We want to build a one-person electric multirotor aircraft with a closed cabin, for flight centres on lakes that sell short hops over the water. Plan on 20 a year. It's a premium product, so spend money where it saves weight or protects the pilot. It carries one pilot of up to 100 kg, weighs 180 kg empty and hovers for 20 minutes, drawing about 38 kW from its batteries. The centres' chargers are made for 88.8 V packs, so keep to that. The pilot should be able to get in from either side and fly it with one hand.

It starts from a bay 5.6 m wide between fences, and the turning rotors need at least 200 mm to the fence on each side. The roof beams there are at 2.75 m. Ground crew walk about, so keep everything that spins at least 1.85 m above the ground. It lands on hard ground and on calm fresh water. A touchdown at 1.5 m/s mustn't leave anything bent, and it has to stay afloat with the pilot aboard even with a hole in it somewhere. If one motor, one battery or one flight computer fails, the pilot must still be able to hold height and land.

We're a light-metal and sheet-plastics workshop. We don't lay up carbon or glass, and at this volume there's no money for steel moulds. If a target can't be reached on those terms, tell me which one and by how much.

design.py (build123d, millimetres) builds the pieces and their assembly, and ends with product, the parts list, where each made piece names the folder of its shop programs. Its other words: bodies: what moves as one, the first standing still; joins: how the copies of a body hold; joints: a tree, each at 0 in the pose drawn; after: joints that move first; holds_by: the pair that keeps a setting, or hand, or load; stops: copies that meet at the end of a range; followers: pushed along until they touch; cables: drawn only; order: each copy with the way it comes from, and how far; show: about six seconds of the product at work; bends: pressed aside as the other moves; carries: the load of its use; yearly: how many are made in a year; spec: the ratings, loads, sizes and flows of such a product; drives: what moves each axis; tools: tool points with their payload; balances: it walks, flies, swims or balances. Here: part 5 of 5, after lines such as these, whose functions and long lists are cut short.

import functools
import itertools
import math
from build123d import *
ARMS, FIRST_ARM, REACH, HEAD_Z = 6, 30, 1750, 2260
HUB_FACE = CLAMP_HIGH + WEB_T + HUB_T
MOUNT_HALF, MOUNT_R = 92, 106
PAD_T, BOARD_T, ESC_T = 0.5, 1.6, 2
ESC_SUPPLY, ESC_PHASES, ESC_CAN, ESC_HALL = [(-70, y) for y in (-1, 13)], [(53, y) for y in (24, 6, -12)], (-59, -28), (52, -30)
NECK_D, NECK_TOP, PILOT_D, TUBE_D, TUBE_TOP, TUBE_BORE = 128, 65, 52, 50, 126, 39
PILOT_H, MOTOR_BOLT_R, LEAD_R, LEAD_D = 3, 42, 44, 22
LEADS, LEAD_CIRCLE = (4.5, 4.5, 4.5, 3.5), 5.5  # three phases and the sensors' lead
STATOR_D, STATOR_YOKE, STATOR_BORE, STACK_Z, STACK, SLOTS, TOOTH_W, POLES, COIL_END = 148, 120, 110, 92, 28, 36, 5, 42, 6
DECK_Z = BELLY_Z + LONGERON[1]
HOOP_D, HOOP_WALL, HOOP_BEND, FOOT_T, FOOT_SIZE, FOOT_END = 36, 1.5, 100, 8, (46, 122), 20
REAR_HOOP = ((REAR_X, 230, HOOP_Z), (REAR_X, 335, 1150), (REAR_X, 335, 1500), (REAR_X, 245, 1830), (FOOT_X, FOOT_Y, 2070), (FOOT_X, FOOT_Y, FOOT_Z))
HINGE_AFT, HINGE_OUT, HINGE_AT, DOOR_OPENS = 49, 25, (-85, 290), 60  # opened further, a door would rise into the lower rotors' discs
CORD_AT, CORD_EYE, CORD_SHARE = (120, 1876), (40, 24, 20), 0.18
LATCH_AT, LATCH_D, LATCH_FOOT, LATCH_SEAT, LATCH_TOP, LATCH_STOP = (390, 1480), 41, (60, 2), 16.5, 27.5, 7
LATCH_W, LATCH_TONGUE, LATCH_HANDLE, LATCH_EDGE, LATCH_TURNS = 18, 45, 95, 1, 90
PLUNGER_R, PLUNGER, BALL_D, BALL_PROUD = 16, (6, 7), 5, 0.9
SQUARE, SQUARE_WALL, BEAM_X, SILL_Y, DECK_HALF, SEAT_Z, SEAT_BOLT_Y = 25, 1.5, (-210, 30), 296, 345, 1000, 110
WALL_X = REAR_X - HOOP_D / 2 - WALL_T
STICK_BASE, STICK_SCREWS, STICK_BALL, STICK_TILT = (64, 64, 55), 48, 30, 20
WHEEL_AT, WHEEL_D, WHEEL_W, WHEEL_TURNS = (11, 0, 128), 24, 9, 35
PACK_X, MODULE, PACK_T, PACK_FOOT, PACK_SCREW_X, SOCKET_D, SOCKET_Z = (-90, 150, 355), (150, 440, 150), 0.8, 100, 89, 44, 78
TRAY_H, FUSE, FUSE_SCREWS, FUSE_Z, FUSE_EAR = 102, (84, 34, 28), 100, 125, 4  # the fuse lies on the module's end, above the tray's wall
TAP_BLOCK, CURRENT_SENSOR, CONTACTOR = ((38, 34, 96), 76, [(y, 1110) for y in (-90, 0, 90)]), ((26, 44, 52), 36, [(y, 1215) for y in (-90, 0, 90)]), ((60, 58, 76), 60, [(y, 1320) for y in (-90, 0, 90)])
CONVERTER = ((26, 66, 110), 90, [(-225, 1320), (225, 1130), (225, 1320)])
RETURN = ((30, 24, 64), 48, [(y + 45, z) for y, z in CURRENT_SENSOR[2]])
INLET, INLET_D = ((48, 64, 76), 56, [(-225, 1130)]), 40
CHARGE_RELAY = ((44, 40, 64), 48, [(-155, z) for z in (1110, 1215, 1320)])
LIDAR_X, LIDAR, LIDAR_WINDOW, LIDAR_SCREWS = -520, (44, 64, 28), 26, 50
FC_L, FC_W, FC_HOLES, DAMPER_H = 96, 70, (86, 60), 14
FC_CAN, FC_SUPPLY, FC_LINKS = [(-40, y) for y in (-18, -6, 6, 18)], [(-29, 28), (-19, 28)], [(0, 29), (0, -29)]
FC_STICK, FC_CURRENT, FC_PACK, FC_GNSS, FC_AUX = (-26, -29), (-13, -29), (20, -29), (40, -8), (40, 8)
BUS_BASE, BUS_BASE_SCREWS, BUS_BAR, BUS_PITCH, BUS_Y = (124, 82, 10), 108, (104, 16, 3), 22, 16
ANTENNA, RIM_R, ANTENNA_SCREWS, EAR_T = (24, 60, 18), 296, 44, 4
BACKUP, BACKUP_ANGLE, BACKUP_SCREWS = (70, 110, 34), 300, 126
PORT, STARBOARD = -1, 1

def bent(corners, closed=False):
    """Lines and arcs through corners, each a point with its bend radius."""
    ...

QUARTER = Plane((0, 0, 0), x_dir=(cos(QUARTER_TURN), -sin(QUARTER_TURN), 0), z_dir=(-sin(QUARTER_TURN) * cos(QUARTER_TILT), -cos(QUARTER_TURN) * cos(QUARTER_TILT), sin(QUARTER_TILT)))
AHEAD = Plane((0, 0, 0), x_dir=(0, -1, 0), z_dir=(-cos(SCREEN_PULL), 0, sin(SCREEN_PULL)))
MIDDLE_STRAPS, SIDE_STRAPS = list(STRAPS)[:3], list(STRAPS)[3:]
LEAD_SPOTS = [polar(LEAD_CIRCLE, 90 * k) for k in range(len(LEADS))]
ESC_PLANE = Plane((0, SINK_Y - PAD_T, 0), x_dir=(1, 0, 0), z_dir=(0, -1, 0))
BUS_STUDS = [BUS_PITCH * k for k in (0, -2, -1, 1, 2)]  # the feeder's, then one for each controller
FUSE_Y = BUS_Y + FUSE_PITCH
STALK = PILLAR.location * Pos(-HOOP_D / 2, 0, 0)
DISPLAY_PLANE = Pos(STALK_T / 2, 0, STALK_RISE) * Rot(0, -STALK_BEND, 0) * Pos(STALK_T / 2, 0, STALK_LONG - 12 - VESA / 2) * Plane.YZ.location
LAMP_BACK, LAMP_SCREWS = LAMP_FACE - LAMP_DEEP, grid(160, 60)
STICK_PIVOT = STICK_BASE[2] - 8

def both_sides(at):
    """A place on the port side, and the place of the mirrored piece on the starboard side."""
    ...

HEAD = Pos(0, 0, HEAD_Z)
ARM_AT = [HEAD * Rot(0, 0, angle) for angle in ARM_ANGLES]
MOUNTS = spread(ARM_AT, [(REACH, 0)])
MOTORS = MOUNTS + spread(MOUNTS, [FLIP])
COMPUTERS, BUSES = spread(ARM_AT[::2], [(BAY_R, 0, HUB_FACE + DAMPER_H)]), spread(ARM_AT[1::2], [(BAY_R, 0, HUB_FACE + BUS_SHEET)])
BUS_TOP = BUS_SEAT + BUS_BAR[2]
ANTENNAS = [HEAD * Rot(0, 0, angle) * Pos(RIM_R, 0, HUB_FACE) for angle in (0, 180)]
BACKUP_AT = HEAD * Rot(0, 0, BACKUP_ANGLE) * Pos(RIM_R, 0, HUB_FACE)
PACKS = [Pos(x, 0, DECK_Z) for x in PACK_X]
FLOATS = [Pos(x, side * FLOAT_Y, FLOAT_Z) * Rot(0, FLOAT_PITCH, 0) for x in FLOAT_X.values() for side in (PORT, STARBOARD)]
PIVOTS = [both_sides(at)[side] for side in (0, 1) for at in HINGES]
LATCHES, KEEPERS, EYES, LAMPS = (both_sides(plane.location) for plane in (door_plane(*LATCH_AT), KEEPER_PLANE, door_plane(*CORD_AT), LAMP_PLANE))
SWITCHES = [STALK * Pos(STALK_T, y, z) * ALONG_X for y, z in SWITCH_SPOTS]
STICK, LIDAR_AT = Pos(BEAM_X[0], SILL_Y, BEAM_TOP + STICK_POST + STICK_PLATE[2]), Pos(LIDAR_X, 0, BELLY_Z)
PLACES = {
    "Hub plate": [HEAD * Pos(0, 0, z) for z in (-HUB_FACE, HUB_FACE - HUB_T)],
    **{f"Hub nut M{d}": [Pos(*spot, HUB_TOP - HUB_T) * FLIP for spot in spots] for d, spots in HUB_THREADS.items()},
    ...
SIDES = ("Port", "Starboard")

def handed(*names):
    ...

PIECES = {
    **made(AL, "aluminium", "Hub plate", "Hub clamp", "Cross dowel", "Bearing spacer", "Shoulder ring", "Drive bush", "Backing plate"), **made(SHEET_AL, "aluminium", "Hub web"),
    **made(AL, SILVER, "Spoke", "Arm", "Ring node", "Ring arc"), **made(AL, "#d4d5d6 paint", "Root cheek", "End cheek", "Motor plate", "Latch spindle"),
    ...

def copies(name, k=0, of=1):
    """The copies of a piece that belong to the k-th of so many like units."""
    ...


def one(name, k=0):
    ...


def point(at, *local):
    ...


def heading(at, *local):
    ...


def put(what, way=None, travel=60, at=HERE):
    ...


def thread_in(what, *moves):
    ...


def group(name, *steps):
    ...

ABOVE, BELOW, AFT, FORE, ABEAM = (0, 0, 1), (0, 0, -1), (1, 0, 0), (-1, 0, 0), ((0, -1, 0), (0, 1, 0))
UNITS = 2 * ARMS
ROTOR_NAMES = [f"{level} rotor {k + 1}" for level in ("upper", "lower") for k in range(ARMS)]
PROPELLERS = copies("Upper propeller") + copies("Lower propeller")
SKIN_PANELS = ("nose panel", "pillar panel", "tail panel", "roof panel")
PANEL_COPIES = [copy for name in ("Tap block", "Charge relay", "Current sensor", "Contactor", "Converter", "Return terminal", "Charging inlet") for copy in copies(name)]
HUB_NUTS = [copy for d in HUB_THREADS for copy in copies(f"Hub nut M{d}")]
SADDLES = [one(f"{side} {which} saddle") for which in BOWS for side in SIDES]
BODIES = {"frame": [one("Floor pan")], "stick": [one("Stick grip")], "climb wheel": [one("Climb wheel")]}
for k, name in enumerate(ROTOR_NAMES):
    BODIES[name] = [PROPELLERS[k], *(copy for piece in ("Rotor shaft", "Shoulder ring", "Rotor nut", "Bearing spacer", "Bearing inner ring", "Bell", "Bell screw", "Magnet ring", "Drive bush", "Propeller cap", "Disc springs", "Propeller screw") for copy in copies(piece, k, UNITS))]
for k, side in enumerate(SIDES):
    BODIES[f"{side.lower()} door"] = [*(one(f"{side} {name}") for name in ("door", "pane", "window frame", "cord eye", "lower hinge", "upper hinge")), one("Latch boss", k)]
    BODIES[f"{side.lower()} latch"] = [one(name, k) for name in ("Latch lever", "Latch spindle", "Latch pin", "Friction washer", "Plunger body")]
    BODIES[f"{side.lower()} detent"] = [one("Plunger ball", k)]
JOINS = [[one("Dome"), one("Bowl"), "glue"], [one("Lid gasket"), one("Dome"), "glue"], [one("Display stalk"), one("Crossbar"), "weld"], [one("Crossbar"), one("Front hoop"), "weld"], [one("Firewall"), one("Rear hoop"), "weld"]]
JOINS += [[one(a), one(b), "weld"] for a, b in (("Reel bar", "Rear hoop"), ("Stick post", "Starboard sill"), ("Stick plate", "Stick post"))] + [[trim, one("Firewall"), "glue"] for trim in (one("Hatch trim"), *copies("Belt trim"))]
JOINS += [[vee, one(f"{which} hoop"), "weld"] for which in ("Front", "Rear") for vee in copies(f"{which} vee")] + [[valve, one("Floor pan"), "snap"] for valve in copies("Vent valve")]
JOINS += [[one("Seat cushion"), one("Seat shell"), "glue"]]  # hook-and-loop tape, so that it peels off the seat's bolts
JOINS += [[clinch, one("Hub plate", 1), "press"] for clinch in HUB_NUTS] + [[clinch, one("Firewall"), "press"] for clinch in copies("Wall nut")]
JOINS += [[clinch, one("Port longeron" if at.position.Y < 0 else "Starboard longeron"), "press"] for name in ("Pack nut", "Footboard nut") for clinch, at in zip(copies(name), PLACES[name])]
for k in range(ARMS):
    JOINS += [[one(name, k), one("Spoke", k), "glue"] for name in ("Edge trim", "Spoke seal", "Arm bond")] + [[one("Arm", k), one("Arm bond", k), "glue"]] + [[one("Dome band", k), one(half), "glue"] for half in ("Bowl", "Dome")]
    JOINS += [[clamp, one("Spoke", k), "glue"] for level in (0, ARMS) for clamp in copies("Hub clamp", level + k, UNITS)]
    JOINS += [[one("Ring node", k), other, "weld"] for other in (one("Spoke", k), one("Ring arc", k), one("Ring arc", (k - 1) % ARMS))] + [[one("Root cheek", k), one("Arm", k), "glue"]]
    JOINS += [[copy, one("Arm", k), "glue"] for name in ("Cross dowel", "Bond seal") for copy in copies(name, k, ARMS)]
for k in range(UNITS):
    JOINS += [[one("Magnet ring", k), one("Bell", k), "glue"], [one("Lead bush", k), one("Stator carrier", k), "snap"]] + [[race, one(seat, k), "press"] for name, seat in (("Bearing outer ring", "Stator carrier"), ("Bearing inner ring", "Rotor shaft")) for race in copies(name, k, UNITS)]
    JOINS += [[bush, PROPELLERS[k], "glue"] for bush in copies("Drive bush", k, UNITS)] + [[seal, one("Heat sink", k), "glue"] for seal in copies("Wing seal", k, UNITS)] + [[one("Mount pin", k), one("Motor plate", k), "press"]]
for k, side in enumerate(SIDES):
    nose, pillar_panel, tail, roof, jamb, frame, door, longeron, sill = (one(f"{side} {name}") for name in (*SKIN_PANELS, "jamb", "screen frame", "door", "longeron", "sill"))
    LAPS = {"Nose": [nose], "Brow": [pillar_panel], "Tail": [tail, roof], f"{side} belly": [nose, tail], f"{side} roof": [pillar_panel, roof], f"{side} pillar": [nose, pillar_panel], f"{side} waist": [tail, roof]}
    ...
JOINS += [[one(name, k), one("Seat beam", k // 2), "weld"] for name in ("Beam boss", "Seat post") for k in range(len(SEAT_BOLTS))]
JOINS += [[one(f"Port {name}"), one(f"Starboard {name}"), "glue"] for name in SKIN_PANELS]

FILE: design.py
for k in range(4):
    JOINS += [[one("Hoop foot", k), one("Front hoop" if k in (1, 2) else "Rear hoop"), "weld"]] + [[clinch, one("Hoop foot", k), "press"] for clinch in copies("Roof nut", k, 4)]
    JOINS += [[one("Hinge lug", k), one("Front hoop"), "weld"], [one("Stop pin", k), one("Hinge lug", k), "press"]]
    JOINS += [[part, one("Front bow top" if k < 2 else "Rear bow top"), "weld"] for part in (SADDLES[k], one("Saddle rib", k))] + [[part, SADDLES[k], "weld"] for part in (one("Saddle rib", k), *copies("Saddle bar", k, 4))]
    JOINS += [[one(name, k), one("Skid", k % 2), "glue"] for name in ("Skid cradle", "Skid shoe")]
    JOINS += [[one(name, k), one("Float hull", k), "glue"] for name in ("Float top", "Float band", "Front bulkhead", "Rear bulkhead", "Backing plate")] + [[plug, one("Float hull", k), "snap"] for plug in copies("Drain plug", k, 4)]
    JOINS += [[one(name, k), one(other, k), "glue"] for name, others in (("Float top", ("Float band", "Front bulkhead", "Rear bulkhead")), ("Float keel", ("Backing plate", "Front bulkhead", "Rear bulkhead"))) for other in others]
    JOINS += [[clinch, one("Backing plate", k), "press"] for clinch in copies("Blind nut", k, 4)]
for k, which in enumerate(("Front", "Rear")):
    top, bottom = one(f"{which} bow top"), one(f"{which} bow bottom")
    JOINS += [[skin, other, "weld"] for skin in (top, bottom) for other in (*copies(f"{which} bow web"), *copies(f"{which} bow inner web"), *copies("Skid cradle", k, 2))]    # each sleeve stands on its upper doubler
    JOINS += [[doubler, skin, "weld"] for level, skin in enumerate((top, bottom)) for doubler in copies("Bow doubler", 2 * k + level, 4)]
    JOINS += [[sleeve, doubler, "weld"] for sleeve, doubler in zip(copies("Bow sleeve", k, 2), copies("Bow doubler", 2 * k, 4))]


def gear_steps():
    for k, which in enumerate(("Front", "Rear")):
        yield group(f"{which} lower skin", put(one(f"{which} bow bottom")), put(copies("Bow doubler", 2 * k + 1, 4), ABOVE))
        inside = [put(what, BELOW, 700) for what in (copies("Bow doubler", 2 * k, 4), copies(f"{which} bow inner web"), copies("Bow sleeve", k, 2), copies(f"{which} bow web"), f"@{which} lower skin")]
        for n in (2 * k, 2 * k + 1):
            yield group(f"saddle {n + 1}", put(SADDLES[n]), put([one("Saddle rib", n), *copies("Saddle bar", n, 4)], BELOW, 170))
        yield group(f"{which} bow", put(one(f"{which} bow top")), *inside, put(copies("Skid cradle", k, 2), BELOW), *(put(f"@saddle {n + 1}", ABOVE, 320) for n in (2 * k, 2 * k + 1)))
    yield from (put("@Front bow"), put(copies("Skid"), BELOW, 150), put("@Rear bow", ABOVE, 700), put(copies("Skid shoe"), BELOW))
    yield from (put(one("Skid plug", k), ABOVE, 30, at) for k, at in enumerate(PLACES["Skid plug"]))


def frame_steps():
    pair = lambda name: [one(each) for each in handed(name)]
    yield group("front arch", put(one("Front hoop")), put(copies("Front vee"), ABOVE))
    yield group("cabin frame", put(one("Rear hoop")), put(copies("Rear vee"), ABOVE), put(one("Reel bar"), BELOW, 100), put(one("Firewall"), FORE, 300), put(pair("longeron"), BELOW),
                put(pair("sill") + pair("roof rail"), FORE), put("@front arch", FORE, 800), put(pair("front knee"), AFT), put(pair("rear knee"), FORE), put(copies("Hoop foot"), ABOVE), put(copies("Seat post"), ABOVE, 300),
                put(copies("Seat beam"), ABOVE), put(copies("Beam boss"), BELOW, 30), put(one("Stick post"), ABOVE), put(one("Stick plate"), ABOVE),
                put(one("Crossbar"), FORE, 60, STALK), put(one("Display stalk"), AFT, 150, STALK), put(copies("Hinge lug"), AFT, 100, STALK))
    yield from (put(one("Floor pan"), ABOVE), put("@cabin frame", ABOVE), put(copies("Bow bolt"), BELOW, 80), put(copies("Bow nut"), ABOVE, 15), put(copies("Stop pin"), ABOVE, 20, STALK))
    yield from (put(one("Lidar"), ABOVE), put(copies("Lidar screw"), BELOW, 20), put(copies("Pack nut") + copies("Footboard nut") + copies("Roof nut"), BELOW, 10), put(copies("Wall nut"), AFT, 10))
    yield from (put(one("Hatch trim"), AFT, 10), {"put": copies("Belt trim"), "in_place": "wound"}, put(copies("Vent valve"), ABOVE))
    yield group("equipment", put(one("Equipment panel")), put(PANEL_COPIES, AFT, 80), put(copies("Panel screw"), FORE, 20))
    yield from (put("@equipment", FORE, 80), put(copies("Hatch screw"), FORE, 20), put(copies("Belt reel"), AFT, 80), put(copies("Reel screw"), FORE, 50))
    for k in range(len(PACKS)):
        yield group(f"pack {k + 1}", put(one("Pack tray", k)), put(one("Battery module", k), ABOVE, 160), put(copies("Pack cover", k, len(PACKS)), ABOVE, 160),
                    put(one("Fuse", k), ABEAM[1]), put(copies("Fuse screw", k, len(PACKS)), ABEAM[1], 30))
        yield thread_in(f"@pack {k + 1}", (0, 0, 360), (0, -800, 0))
    yield from (put(copies("Pack bolt"), ABOVE, 20), put([one("Stick base"), one("Stick grip"), one("Climb wheel")], ABOVE), put(copies("Stick screw"), BELOW, 20), thread_in(one("Deck"), (-15, 0, 0), (0, 0, 270), (0, -800, 0)), put(copies("Lip screw"), FORE, 20))
    yield from (put(one("Footboard"), ABOVE), put(copies("Footboard screw"), ABOVE, 20), put(one("Seat shell"), ABEAM[0], 800), put(copies("Seat bolt"), ABOVE, 35), put(one("Seat cushion"), (-1, 0, 2), 100))
    yield from ({"put": [one("Lap belt")], "in_place": "threaded"}, {"put": copies("Shoulder belt"), "in_place": "threaded"}, put(copies("Anchor bolt"), ABOVE, 25))
    yield from (put(one("Display"), ABOVE, 40, PLACES["Display"][0]), put(copies("Display screw"), BELOW, 20, PLACES["Display"][0]))
    yield group("guarded button", put(one("Stop guard")), put(one("Stop button"), AFT, 80, STALK))
    for k, switch in enumerate((one("Key switch"), "@guarded button")):
        yield from (thread_in(switch, Vector(heading(STALK, *AFT)) * 120, Vector(ABEAM[k]) * 700), put(one("Switch nut", k), FORE, 70, STALK))


def skin_steps():
    for k, side in enumerate(SIDES):
        named, out = lambda *names: [one(f"{side} {name}") for name in names], ABEAM[k]
        yield from (put(named("front pad", "rear pad", "sill pad"), out), put(named("lower hinge", "upper hinge"), ABOVE, 30, STALK), put(copies("Hinge screw", k, 2), ABOVE, 40, STALK))
        yield group(f"{side} lamp", put(named("bezel")), put(one("Lamp", k), ABOVE, 70, LAMPS[k]), put(copies("Lamp screw", k, 2), BELOW, 20, LAMPS[k]))
        straps = named(*(f"{name} strap" for name in SIDE_STRAPS)) + [one(f"{name.title()} strap") for name in MIDDLE_STRAPS if side == "Port"]
        yield group(f"{side} skin", put(named("jamb")), *(put(named(name), out, 450) for name in SKIN_PANELS), put(straps, ABEAM[1 - k], 450), put(one("Latch pad", k), ABOVE, 10, KEEPERS[k]), put(f"@{side} lamp", ABOVE, 90, LAMPS[k]))
        yield put(f"@{side} skin", out, 450)


def glazing_steps():
    for k, side in enumerate(SIDES):
        inward = Vector(ABEAM[1 - k])
        yield group(f"{side} door", put(one(f"{side} door")), put(one(f"{side} pane"), inward, 110), put(one(f"{side} window frame"), ABEAM[k], 110), put(one(f"{side} cord eye"), ABOVE, 20, EYES[k]), put(one("Latch boss", k), ABOVE, 20, LATCHES[k]))
        yield group(f"{side} spindle", put(one("Latch spindle", k)), put(one("Friction washer", k), ABOVE, 20, LATCHES[k]))
        yield group(f"{side} lever", put(one("Latch lever", k)), put([one("Plunger body", k), one("Plunger ball", k)], BELOW, 15, LATCHES[k]))
        yield from (put(f"@{side} door", ABEAM[k], 150), put(f"@{side} spindle", BELOW, 40, LATCHES[k]))
        latch, way_out = Plane(LATCHES[k]), ((-450, 0, 0), inward * 320 + (0, 0, 270), (-1100, 0, 0))
        yield from (thread_in(f"@{side} lever", latch.z_dir * 45, *way_out), thread_in(one("Latch pin", k), latch.y_dir * -22, latch.z_dir * 45, *way_out))
    yield put(one("Windscreen"), ABOVE, 500, AHEAD.location)
    yield from (put(one(f"{side} screen frame"), ABOVE, 500, at) for side, at in zip(SIDES, both_sides(QUARTER.location)))


def head_steps():
    ring_steps = [put(one("Spoke"))]
    for k in range(ARMS):
        ring_steps += [put(one("Ring node", k), AFT, 170, ARM_AT[k]), *[put(one("Spoke", k), AFT, 820, ARM_AT[k])] * (k > 0), put(one("Ring arc", k), ABOVE, 100)]
    trims = [put(one("Edge trim", k), FORE, 15, at) for k, at in enumerate(ARM_AT)]
    webs = [thread_in(one("Hub web", k), Vector(heading(at, 0, 1, 0)) * 22, (0, 0, 150)) for k, at in enumerate(PLACES["Hub web"])]
    yield group("ring", *ring_steps, *trims, {"put": copies("Spoke seal"), "in_place": "wound"}, put(copies("Hub clamp", 0, 2), BELOW), put(copies("Hub clamp", 1, 2), ABOVE), *webs)
    yield group("top plate", put(one("Hub plate", 1)), put(HUB_NUTS, BELOW, 10))
    yield group("hub", put(one("Hub plate")), put("@ring", ABOVE), put("@top plate", ABOVE), put(copies("Head washer"), ABOVE, 10), put(copies("Clamp bolt"), ABOVE, 135),
                put(copies("Nut washer"), BELOW, 20), put(copies("Clamp nut"), BELOW, 20))
    yield from (put(one("Bowl"), ABOVE, 100), put(copies("Dome band"), ABOVE), put("@hub", ABOVE, 150), put(copies("Roof bolt"), ABOVE, 135))
    for k in range(len(BUSES)):
        own = lambda name: copies(name, k, len(BUSES))
        yield group(f"bus {k + 1}", put(own("Bus base")), put(own("Terminal screw"), BELOW, 30), put(own("Stud nut"), ABOVE, 25), put(own("Bus bar") + own("Fuse seat"), ABOVE, 25), put(own("Branch fuse"), ABOVE, 25), put(own("Terminal nut"), ABOVE, 25))
    yield from (put([*copies("Damper"), *copies("Lid post"), *copies("Bus insulator"), *copies("Antenna"), one("Backup battery")], ABOVE), put(copies("Flight computer"), ABOVE), *(put(f"@bus {k + 1}", ABOVE) for k in range(len(BUSES))))
    yield put([copy for name in ("Computer screw", "Bus base screw", "Antenna screw", "Backup screw") for copy in copies(name)], ABOVE, 30)


def drive_steps():
    for k, at in enumerate(MOTORS):
        own = lambda name: copies(name, k, UNITS)
        lower, upper = ([outer, inner] for outer, inner in zip(own("Bearing outer ring"), own("Bearing inner ring")))
        yield group(f"bell {k + 1}", put(own("Bell")), put(own("Magnet ring"), BELOW, 55, at))
        yield group(f"motor {k + 1}", put(own("Stator carrier")), put(lower, BELOW, 20, at), put(own("Bearing spacer"), ABOVE, 70, at), put(upper, ABOVE, 20, at), put(own("Stator core") + own("Stator winding"), ABOVE, 70, at),
                    put(own("Motor plate"), BELOW, 20, at), put(own("Motor screw"), BELOW, 40, at), put(own("Lead bush"), BELOW, 30, at), put(own("Mount pin"), FORE, 15, at),
                    put(own("Shoulder ring"), ABOVE, 20, at), put(own("Rotor shaft"), ABOVE, 110, at), put(own("Rotor nut"), BELOW, 20, at), put(f"@bell {k + 1}", ABOVE, 100, at),
                    put(own("Bell screw"), ABOVE, 30, at))
        yield group(f"controller {k + 1}", put(own("Heat sink")), *(put(own(name), ABEAM[0], 20, at) for name in ("Thermal pad", "Motor controller", "Controller screw")),
                    *(put(seal, way, 10, at) for seal, way in zip(own("Wing seal"), (AFT, FORE))))
    for k, at in enumerate(MOUNTS):
        own = lambda name: copies(name, k, ARMS)
        yield group(f"arm {k + 1}", put(own("Arm")), put(own("Cross dowel"), ABEAM[0], 90, at), put(own("Root cheek"), AFT, 50, at), {"put": own("Bond seal"), "in_place": "wound"})
        yield group(f"drive {k + 1}", put(f"@motor {k + 1}"), put(f"@controller {k + 1}", BELOW), put(f"@controller {k + ARMS + 1}", BELOW), put(copies("Sink screw", k, UNITS), ABOVE, 20), put(f"@motor {k + ARMS + 1}", BELOW),
                    put(copies("Sink screw", k + ARMS, UNITS), BELOW, 20), put(own("End cheek"), AFT, 20, at), put(own("End screw"), AFT, 20, at))
        yield from (put(f"@arm {k + 1}", AFT, 250, at), *(put(copies("Dowel screw", 2 * k + side, UNITS), ABEAM[side], 30, at) for side in (0, 1)), {"put": own("Arm bond"), "in_place": "poured"}, put(f"@drive {k + 1}", AFT, 20, at))
        yield from (thread_in(own("Root screw")[half::2], Vector(heading(at, *FORE)) * 25, (0, 0, z)) for half, z in enumerate((-250, 250)))
    yield from (put(one("Dome"), ABOVE, 150), put(one("Lid gasket"), ABOVE), put(one("Lid"), ABOVE), put(copies("Lid screw"), ABOVE, 20))


def last_steps():
    for k, at in enumerate(FLOATS):
        yield group(f"backing {k + 1}", put(one("Backing plate", k)), put(copies("Blind nut", k, 4), ABOVE, 10))
        yield group(f"float {k + 1}", put(one("Float hull", k)), put(f"@backing {k + 1}", ABOVE, 160), put([one("Front bulkhead", k), one("Rear bulkhead", k)], ABOVE, 120, at), put(one("Float keel", k), ABOVE, 420, at),
                    {"put": [one("Float band", k)], "in_place": "wound"}, put(one("Float top", k), ABOVE, 300, at), put(copies("Drain plug", k, 4), BELOW, 15))
        yield put(f"@float {k + 1}", ABOVE)
    yield put(copies("Float screw"), BELOW, 20)
    for k, at in enumerate(MOTORS):
        yield group(f"propeller {k + 1}", put(PROPELLERS[k]), put(copies("Drive bush", k, UNITS), ABOVE, 30, at))
        yield from (put(f"@propeller {k + 1}", ABOVE, 100, at), put(one("Propeller cap", k), ABOVE, 45, at), put(copies("Disc springs", k, UNITS), ABOVE, 35, at), put(copies("Propeller screw", k, UNITS), ABOVE, 70, at))


def cable(d, finish, *corners):
    """Through corners, with bends of four diameters' radius where there is room for them."""
    points = [Vector(*corner) for corner in corners]
    room = lambda a, b, c: 0.48 * min((a - b).length * (1 + (a is points[0])), (c - b).length * (1 + (c is points[-1]))) * math.tan(math.radians((a - b).get_angle(c - b) / 2))
    edges = bent(list(zip(map(tuple, points), [0, *(min(4 * d, room(*three)) for three in zip(points, points[1:], points[2:])), 0])))
    return {"d": d, "finish": finish, "through": [["frame", [round(c, 1) for c in edge @ t], [round(c, 3) + 0 for c in edge % t]] for edge, t in [(edges[0], 0), *((edge, 1) for edge in edges)]]}


PLUS, MINUS, SIGNAL = "red rubber", "black rubber", "grey rubber"
LOOP_X, FLOOR_RUN, OVER_HUB = 660, 712, 104  # where the service loops turn in the tail, and the heights at which cables run under the packs and over the hub


def on_computer(k, spot, high=OVER_HUB):
    """Down into a socket of a flight computer."""
    return [point(COMPUTERS[k], *spot, high - HUB_FACE - DAMPER_H), point(COMPUTERS[k], *spot, BOARD_T + 4)]


def on_bus(k, spot, *off):
    return point(BUSES[k] * Pos(*spot, BUS_TOP), *off)


def on_unit(unit, k, dz, dy=0):
    """On the back of a unit of the equipment panel."""
    return (WALL_X + unit[0][0], unit[2][k][0] + dy, unit[2][k][1] + dz)


def looped(*place):
    return [on_unit(*place), (LOOP_X, *on_unit(*place)[1:])]


def drive_cables():
    for k, at in enumerate(MOTORS):
        arm, way, board = ARM_AT[k % ARMS], 1 if k < ARMS else -1, at * ESC_PLANE.location
        pack, on_board = (k + k // ARMS) % 3, lambda spot, high: point(board, *spot, ESC_T + high)
        in_arm = lambda lane, z, high: [point(arm, 34 + 11 * lane, way * 15, high), point(arm, 34 + 11 * lane, way * 15, way * z), point(at, -MOUNT_HALF - 25, 15, z)]
        for lane, (y, finish, z) in enumerate(((FUSE_Y, PLUS, 11), (-BUS_Y, MINUS, 23))):
            high, stud = 96 + 7 * (k % 4), (BUS_STUDS[1 + k // 3], y)
            yield cable(6, finish, on_bus(pack, stud, -7, 0, 6), on_bus(pack, stud, -21, 0, high - HUB_FACE - BUS_TOP), point(ARM_AT[1 + 2 * pack], 100, y / 2, high), *in_arm(lane, z, high),
                        point(at, -MOUNT_HALF + 6, 20, z), on_board(ESC_SUPPLY[lane], 6))
        plug, high = FC_CAN[k // 3], 100 + 5 * (k % 4)
        yield cable(4, SIGNAL, *on_computer(pack, plug, high)[::-1], point(ARM_AT[2 * pack], 122, plug[1] * 0.9, high), *in_arm(2, -18, high), point(at, ESC_CAN[0], 22, ESC_CAN[1]), on_board(ESC_CAN, 4))
        for spot, d, finish, hole in zip((*ESC_PHASES, ESC_HALL), LEADS, ("yellow rubber", "blue rubber", PLUS, SIGNAL), LEAD_SPOTS):
            x, y = LEAD_R + hole[0], hole[1]
            yield cable(d, finish, on_board(spot, 6 if d > 4 else 4), point(at, x, y, spot[1]), point(at, x, y, NECK_TOP + 19), point(at, STATOR_YOKE / 2 + 4, y, STACK_Z - COIL_END))

def cabin_cables():
    lanes = ((215 + 8 * (n // 6), 8 * (n % 6) - 20) for n in itertools.count())

    def to_hub(*before):
        """Up the tail, or from a corner given, and through the hub's rear window, each in a lane of its own."""
        x, y = next(lanes)
        return [*(before or [(x + 385, 2 * y, 1780), (x + 280, 1.5 * y, 1995)]), point(HEAD, x, y, -190), point(HEAD, x, y, OVER_HUB)]

    round_posts = lambda k: [point(HEAD, *spot, OVER_HUB + 6) for spot in ([], [(100, 45), (-60, 35)], [(110, -70)])[k]]
    to_computer = lambda k, spot, *before: [*to_hub(*before), *round_posts(k), *on_computer(k, spot)]
    hop = lambda a, b, out: [a, (max(a[0], b[0]) + out, *a[1:]), (max(a[0], b[0]) + out, *b[1:]), b]
    end = lambda unit, k, way: (WALL_X + 14, unit[2][k][0], unit[2][k][1] + way * unit[0][2] / 2)
    backup = lambda y: [point(BACKUP_AT, -BACKUP[0] / 2 - 30, y, OVER_HUB - HUB_FACE), point(BACKUP_AT, -BACKUP[0] / 2 - 30, y, 16), point(BACKUP_AT, -BACKUP[0] / 2, y, 16)]
    to_floor = lambda y: [(LOOP_X, y, 900), (570, y, FLOOR_RUN)]
    to_stalk = lambda y: [*to_floor(y), (-850, y, FLOOR_RUN), (-860, y * 3.2, 900), point(STALK, -60, y * 3.3, -300), point(STALK, -60, y * 3.3, -45)]
    switch = lambda k, x, y: [point(SWITCHES[k], x, y, -75), point(PLACES[("Key switch", "Stop button")[k]][0], x, y, -40)]
    display = lambda x: [point(STALK * DISPLAY_PLANE, x, -40, -45), point(STALK * DISPLAY_PLANE, x, -40, 0)]
    for k, x in enumerate(PACK_X):
        arm, y, deck = ARM_AT[1 + 2 * k], TAP_BLOCK[2][k][0], 5 * k - 5

        high = 952 - 14 * k
        over_packs = lambda at, lane, to: [(at, 196 + lane, high), (462, 196 + lane, high), (520, 150 + lane, high + lane), (LOOP_X, to, high + lane)]

        def from_pack(dx, dz, lane, to):
            """From the socket, round the pack's rear corner and up behind it, well inside the rear knee."""
            z, side, behind = DECK_Z + SOCKET_Z + dz, MODULE[1] / 2 + 36 + lane / 2, x + MODULE[0] / 2 + 15
            return [(x + dx, MODULE[1] / 2 + 14, z), (x + dx, side, z), (behind, side, z), (behind, 196 + lane, z + 40), *over_packs(behind, lane, to)]

        fuse = point(PLACES["Fuse"][k], -25, -FUSE[1] / 2, FUSE[2] / 2)
        aloft = lambda pole, lane: [(600, lane, 1800), (520, lane, 1990), (230, lane / 2, 2075), point(arm, 15, pole * 7, -130), point(arm, 15, pole * 7, 112),
                                    on_bus(k, (0, pole * BUS_Y), -28, 0, 112 - HUB_FACE - BUS_TOP), on_bus(k, (0, pole * BUS_Y), -8, 0, 8)]
        yield cable(10, PLUS, fuse, (*fuse[:2], high), *over_packs(x + 30, 16, y), *looped(TAP_BLOCK, k, -28)[::-1])
        yield from (cable(10, PLUS, end(a, k, 1), end(b, k, -1)) for a, b in ((TAP_BLOCK, CURRENT_SENSOR), (CURRENT_SENSOR, CONTACTOR)))
        yield cable(10, PLUS, *looped(CONTACTOR, k, 20), *aloft(1, y))
        yield cable(10, MINUS, *from_pack(0, 8, 2, RETURN[2][k][0]), *looped(RETURN, k, -20)[::-1])
        yield cable(10, MINUS, *looped(RETURN, k, 20), *aloft(-1, y + 20))
        yield cable(5, PLUS, *hop(on_unit(INLET, 0, 20 * k - 20, -12), on_unit(CHARGE_RELAY, k, -8, -10), 20 + 7 * k))
        yield cable(5, PLUS, *hop(on_unit(CHARGE_RELAY, k, -8, 10), on_unit(TAP_BLOCK, k, 12), 32 + 7 * k))
        yield cable(4, SIGNAL, *hop(on_unit(INLET, 0, 20 * k - 20), on_unit(CHARGE_RELAY, k, 12, -10), 44 + 5 * k))
        yield cable(4, SIGNAL, *from_pack(5, -14, -14, CHARGE_RELAY[2][k][0] - 6 * k), *looped(CHARGE_RELAY, k, 12, 10)[::-1])
        yield cable(5, MINUS, *hop(on_unit(INLET, 0, 20 * k - 20, 12), on_unit(RETURN, k, -6), 60 + 7 * k))
        yield cable(4, PLUS, *hop(on_unit(TAP_BLOCK, k, 32), on_unit(CONVERTER, k, -40, -10), 40 + 6 * k))
        yield cable(4, MINUS, *hop(on_unit(RETURN, k, 6), on_unit(CONVERTER, k, -40, 10), 66 + 6 * k))
        # The lane of this pack: 12 V, sensors and stick to its computer, and its own string through key and stop button to its contactor
        yield cable(4, PLUS, *looped(CONVERTER, k, 40), *to_computer(k, FC_SUPPLY[0]))
        yield cable(4, PLUS, *backup(15 * k - 40)[::-1], *[point(HEAD, 0, -10 * k, OVER_HUB + 6)] * (k < 2), *on_computer(k, FC_SUPPLY[1]))
        yield cable(4, SIGNAL, *from_pack(-5, -8, -8, y - 20), *to_computer(k, FC_PACK))
        yield cable(4, SIGNAL, *looped(CURRENT_SENSOR, k, 0, 12), *to_computer(k, FC_CURRENT))
        stick = point(STICK, STICK_BASE[0] / 2, 6 * k + 6, 12)
        yield cable(4, SIGNAL, stick, (stick[0] + 30, *stick[1:]), (stick[0] + 40, 316 + 6 * k, SEAT_Z + 14), (250, 316 + 6 * k, SEAT_Z + 14), (450, 278 + 6 * k, SEAT_Z + 60), (450, 258 + 6 * k, 1620), *to_computer(k, FC_STICK, (450, 118 + 6 * k, 1985)))
        yield cable(4, SIGNAL, *on_computer(k, FC_LINKS[0])[::-1], point(arm, 270, 0, OVER_HUB), *on_computer((k + 1) % 3, FC_LINKS[1]))
        yield cable(4, PLUS, *looped(CONVERTER, k, -20), *to_stalk(-66 - 6 * k), *switch(0, -5, deck))
        yield cable(4, PLUS, *switch(0, 5, deck)[::-1], *switch(1, -5, deck))
        yield cable(4, PLUS, *looped(CONTACTOR, k, -20, 15), *to_stalk(66 + 6 * k), *switch(1, 5, deck))
    for k, (side, converter) in enumerate(((PORT, 0), (STARBOARD, 2))):
        yield cable(4, SIGNAL, point(ANTENNAS[k], -ANTENNA[0] / 2 + 1, 0, 9), point(ANTENNAS[k], -45, 0, 34), *on_computer(k, FC_GNSS, OVER_HUB - 10))
        yield cable(5, PLUS, *looped(CONVERTER, converter, 0), *to_floor(side * 100), (-870, side * 100, FLOOR_RUN), (-940, side * 130, 860), point(LAMPS[k], 0, 0, LAMP_BACK - 45), point(LAMPS[k], 0, 0, LAMP_BACK))
    yield cable(4, PLUS, *looped(CONVERTER, 1, 20), *to_hub(), *backup(25))
    yield cable(4, PLUS, *backup(40)[::-1], *to_hub()[::-1], *to_stalk(-84), *switch(0, 0, 0))
    yield cable(4, PLUS, *looped(CONVERTER, 1, 0), *to_stalk(84), *display(110))
    yield cable(4, SIGNAL, *to_computer(0, FC_AUX)[::-1], *to_floor(20), (LIDAR_X + LIDAR[0] / 2, 20, FLOOR_RUN))
    yield cable(4, SIGNAL, *looped(INLET, 0, 30), *to_computer(1, FC_AUX))
    yield cable(4, SIGNAL, *to_computer(2, FC_AUX)[::-1], *to_stalk(90), *display(90))


def check_cords():
    """Each goes taut just before its door meets the stop pins, and takes the knock; an elastic core gathers it when the door is shut."""
    low, high = (Vector(*corner) for corner in REAR_HOOP[3:5])
    x, y, z = low + (high - low) * CORD_SHARE
    for side, way, at in zip(SIDES, (PORT, STARBOARD), EYES):
        eye = Vector(point(at, 0, 0, CORD_EYE[2] - 7))
        along = (eye - Vector(x, way * y, z)).normalized()
        ends = (("frame", Vector(x, way * y, z) + along * (HOOP_D / 2 + 5)), (f"{side.lower()} door", eye - along * 7))
        yield {"d": 4, "finish": "black plastic", "through": [[body, [round(c, 1) for c in end], [round(c, 3) for c in along]] for body, end in ends]}


# Flight: 306 kg with the pilot ask 500 N of each coaxial pair, which is 21 N m a motor at 1280 rpm, and 38 kW from the packs. At 1750 rpm a pair gives 940 N for 38 and 40 N m: 1.87 times the weight,
# Drive rails: three packs, each 88.8 V (100.8 V full) and 36 Ah, 143 A in hover and 368 A at peak, not tied to the frame. Plus runs through the fuse on the pack's own terminal, its tap block, current sensor and contactor, and minus through its return terminal,
#   in 35 mm2 to the studs of the pack's two bus bars on the hub. From there four 6 mm2 silicone pairs, each behind an 80 A fuse of its own, run inside the arms to the motor controllers' bolted terminals
#   (36 A each in hover, 92 A for seconds); the two motors of an arm never share a pack.
# Each controller has 2.8 mF straight on its supply, drives its motor's three phases at 20 kHz, reads its Hall sensors, and takes its orders over an isolated CAN stub from the drive bus of its pack.
# Charging: an isolated charger on the ground feeds each pack through the inlet, the pack's charge relay, the 40 A tap of its tap block, and its return terminal. The charger's own 12 V reach each relay's coil from the inlet's
#   pilot pins, through the charge-permit contact of that pack's monitor: a cell over 4.2 V or a pack too hot or cold opens it, with the key off too, and without the plug the inlet is dead. The interlock goes to the second computer.
# 12 V: three lanes that share no wire, 8 A each. Each pack's converter, behind a 3 A tap, feeds its own flight computer and, through its own deck of the key switch and its own contact of the stop button,
#   its own contactor's coil: the stop button cuts all drives, and one broken wire only one pack. The first and third feed a lamp each; the second feeds the display and charges the backup battery,
#   which has a fused lead to each computer's second inlet. The key turns converters and backup battery off, so that nothing drains the packs. All 12 V cables have both cores.
# Signals: each flight computer reads its own channel of the stick (pitch, roll, yaw and climb), its pack's monitor and its current sensor, all at 5 V. Its second CAN channel taps the next pack's drive bus,
#   so that it takes over those four motors if their computer fails. The antennas go to the first two computers, the lidar to the first and the display to the third.
# The plugs, lugs and ties of the cables are left out

RATED, PEAK, TOP_RPM = 25, 41, 1750
product = {
    "name": "Single-seat passenger multicopter", "yearly": 20, "pieces": PIECES, "bodies": BODIES, "joins": JOINS,
    # The leaning hinge line shuts a door by its weight, so a hand holds it open. A latch makes a quarter turn between the faces of one post, and its ball holds it at either.
    "joints": [*({"name": name, "type": "hinge", "on": "frame", "moves": name, "at": point(at, 0, 0, STACK_Z), "axis": [0, 0, 1]} for name, at in zip(ROTOR_NAMES, MOTORS)),
               *(joint for k, side in enumerate(map(str.lower, SIDES)) for joint in (
                   {"name": f"{side} door", "type": "hinge", "on": "frame", "moves": f"{side} door", "at": point(PIVOTS[2 * k], 0, 0, 0), "axis": heading(STALK, 0, 0, 2 * k - 1), "range": [0, DOOR_OPENS], "after": {f"{side} latch": LATCH_TURNS}, "holds_by": "hand"},
                   {"name": f"{side} latch", "type": "hinge", "on": f"{side} door", "moves": f"{side} latch", "at": point(LATCHES[k], 0, 0, LATCH_SEAT), "axis": heading(LATCHES[k], *BELOW), "range": [0, LATCH_TURNS], "holds_by": [one("Plunger ball", k), one("Latch boss", k)]},
                   {"name": f"{side} detent", "type": "slide", "on": f"{side} latch", "moves": f"{side} detent", "at": point(PLACES["Plunger ball"][k], 0, 0, 0), "axis": heading(LATCHES[k], *ABOVE), "range": [0, BALL_PROUD]})),
               {"name": "stick", "type": "ball", "on": "frame", "moves": "stick", "at": point(STICK, 0, 0, STICK_PIVOT), "axis": [0, 0, 1], "range": [-STICK_TILT, STICK_TILT], "holds_by": [one("Stick base"), one("Stick grip")]},
               {"name": "climb", "type": "hinge", "on": "stick", "moves": "climb wheel", "at": point(PLACES["Climb wheel"][0], 0, 0, 0), "axis": [0, 1, 0], "range": [-WHEEL_TURNS, WHEEL_TURNS], "holds_by": [one("Stick grip"), one("Climb wheel")]}],
    "stops": [stop for k, side in enumerate(SIDES) for stop in ({"joint": f"{side.lower()} door", "at": 0, "between": [one(f"{side} door"), one(f"{side} jamb")]},
                                                                 {"joint": f"{side.lower()} door", "at": DOOR_OPENS, "between": [one(f"{side} lower hinge"), one("Stop pin", 2 * k)]},
                                                                 *({"joint": f"{side.lower()} latch", "at": angle, "between": [one("Latch lever", k), one("Latch boss", k)]} for angle in (0, LATCH_TURNS)))],
    "followers": [{"joint": f"{side.lower()} detent", "between": [one("Plunger ball", k), one("Latch boss", k)], "toward": -1} for k, side in enumerate(SIDES)],
    "bends": [[one("Latch pad", k), one("Latch lever", k)] for k in range(len(SIDES))],
    "drives": [{"joint": name, "by": [one("Stator core", k), one("Magnet ring", k)], "rated": RATED, "peak": PEAK, "speed": 6 * TOP_RPM} for k, name in enumerate(ROTOR_NAMES)],
    "tools": [{"on": one("Seat shell"), "at": [-80, 0, SEAT_Z + 60], "payload_kg": 100}], "carries": [{"on": [one("Seat shell")], "newtons": 1000}], "balances": True,
    "cables": [*drive_cables(), *cabin_cables(), *check_cords()],
    "order": [*gear_steps(), *frame_steps(), *skin_steps(), *head_steps(), *glazing_steps(), *drive_steps(), *last_steps()],
    "show": [{"move": {"port latch": LATCH_TURNS}, "seconds": 0.4}, {"move": {"port door": DOOR_OPENS}, "seconds": 0.9}, {"move": {"port door": 0}, "seconds": 0.9}, {"move": {"port latch": 0}, "seconds": 0.4}, {"light": True, "seconds": 0.3},
             {"move": {"climb": -WHEEL_TURNS, "stick.tilt": 15, **{name: -1440 if k < ARMS else 1440 for k, name in enumerate(ROTOR_NAMES)}}, "seconds": 3.5, "steady": True}],
    "spec": {"grams": 180000, "volts": 88.8, "watts": 38000, "run_hours": 0.33},
}
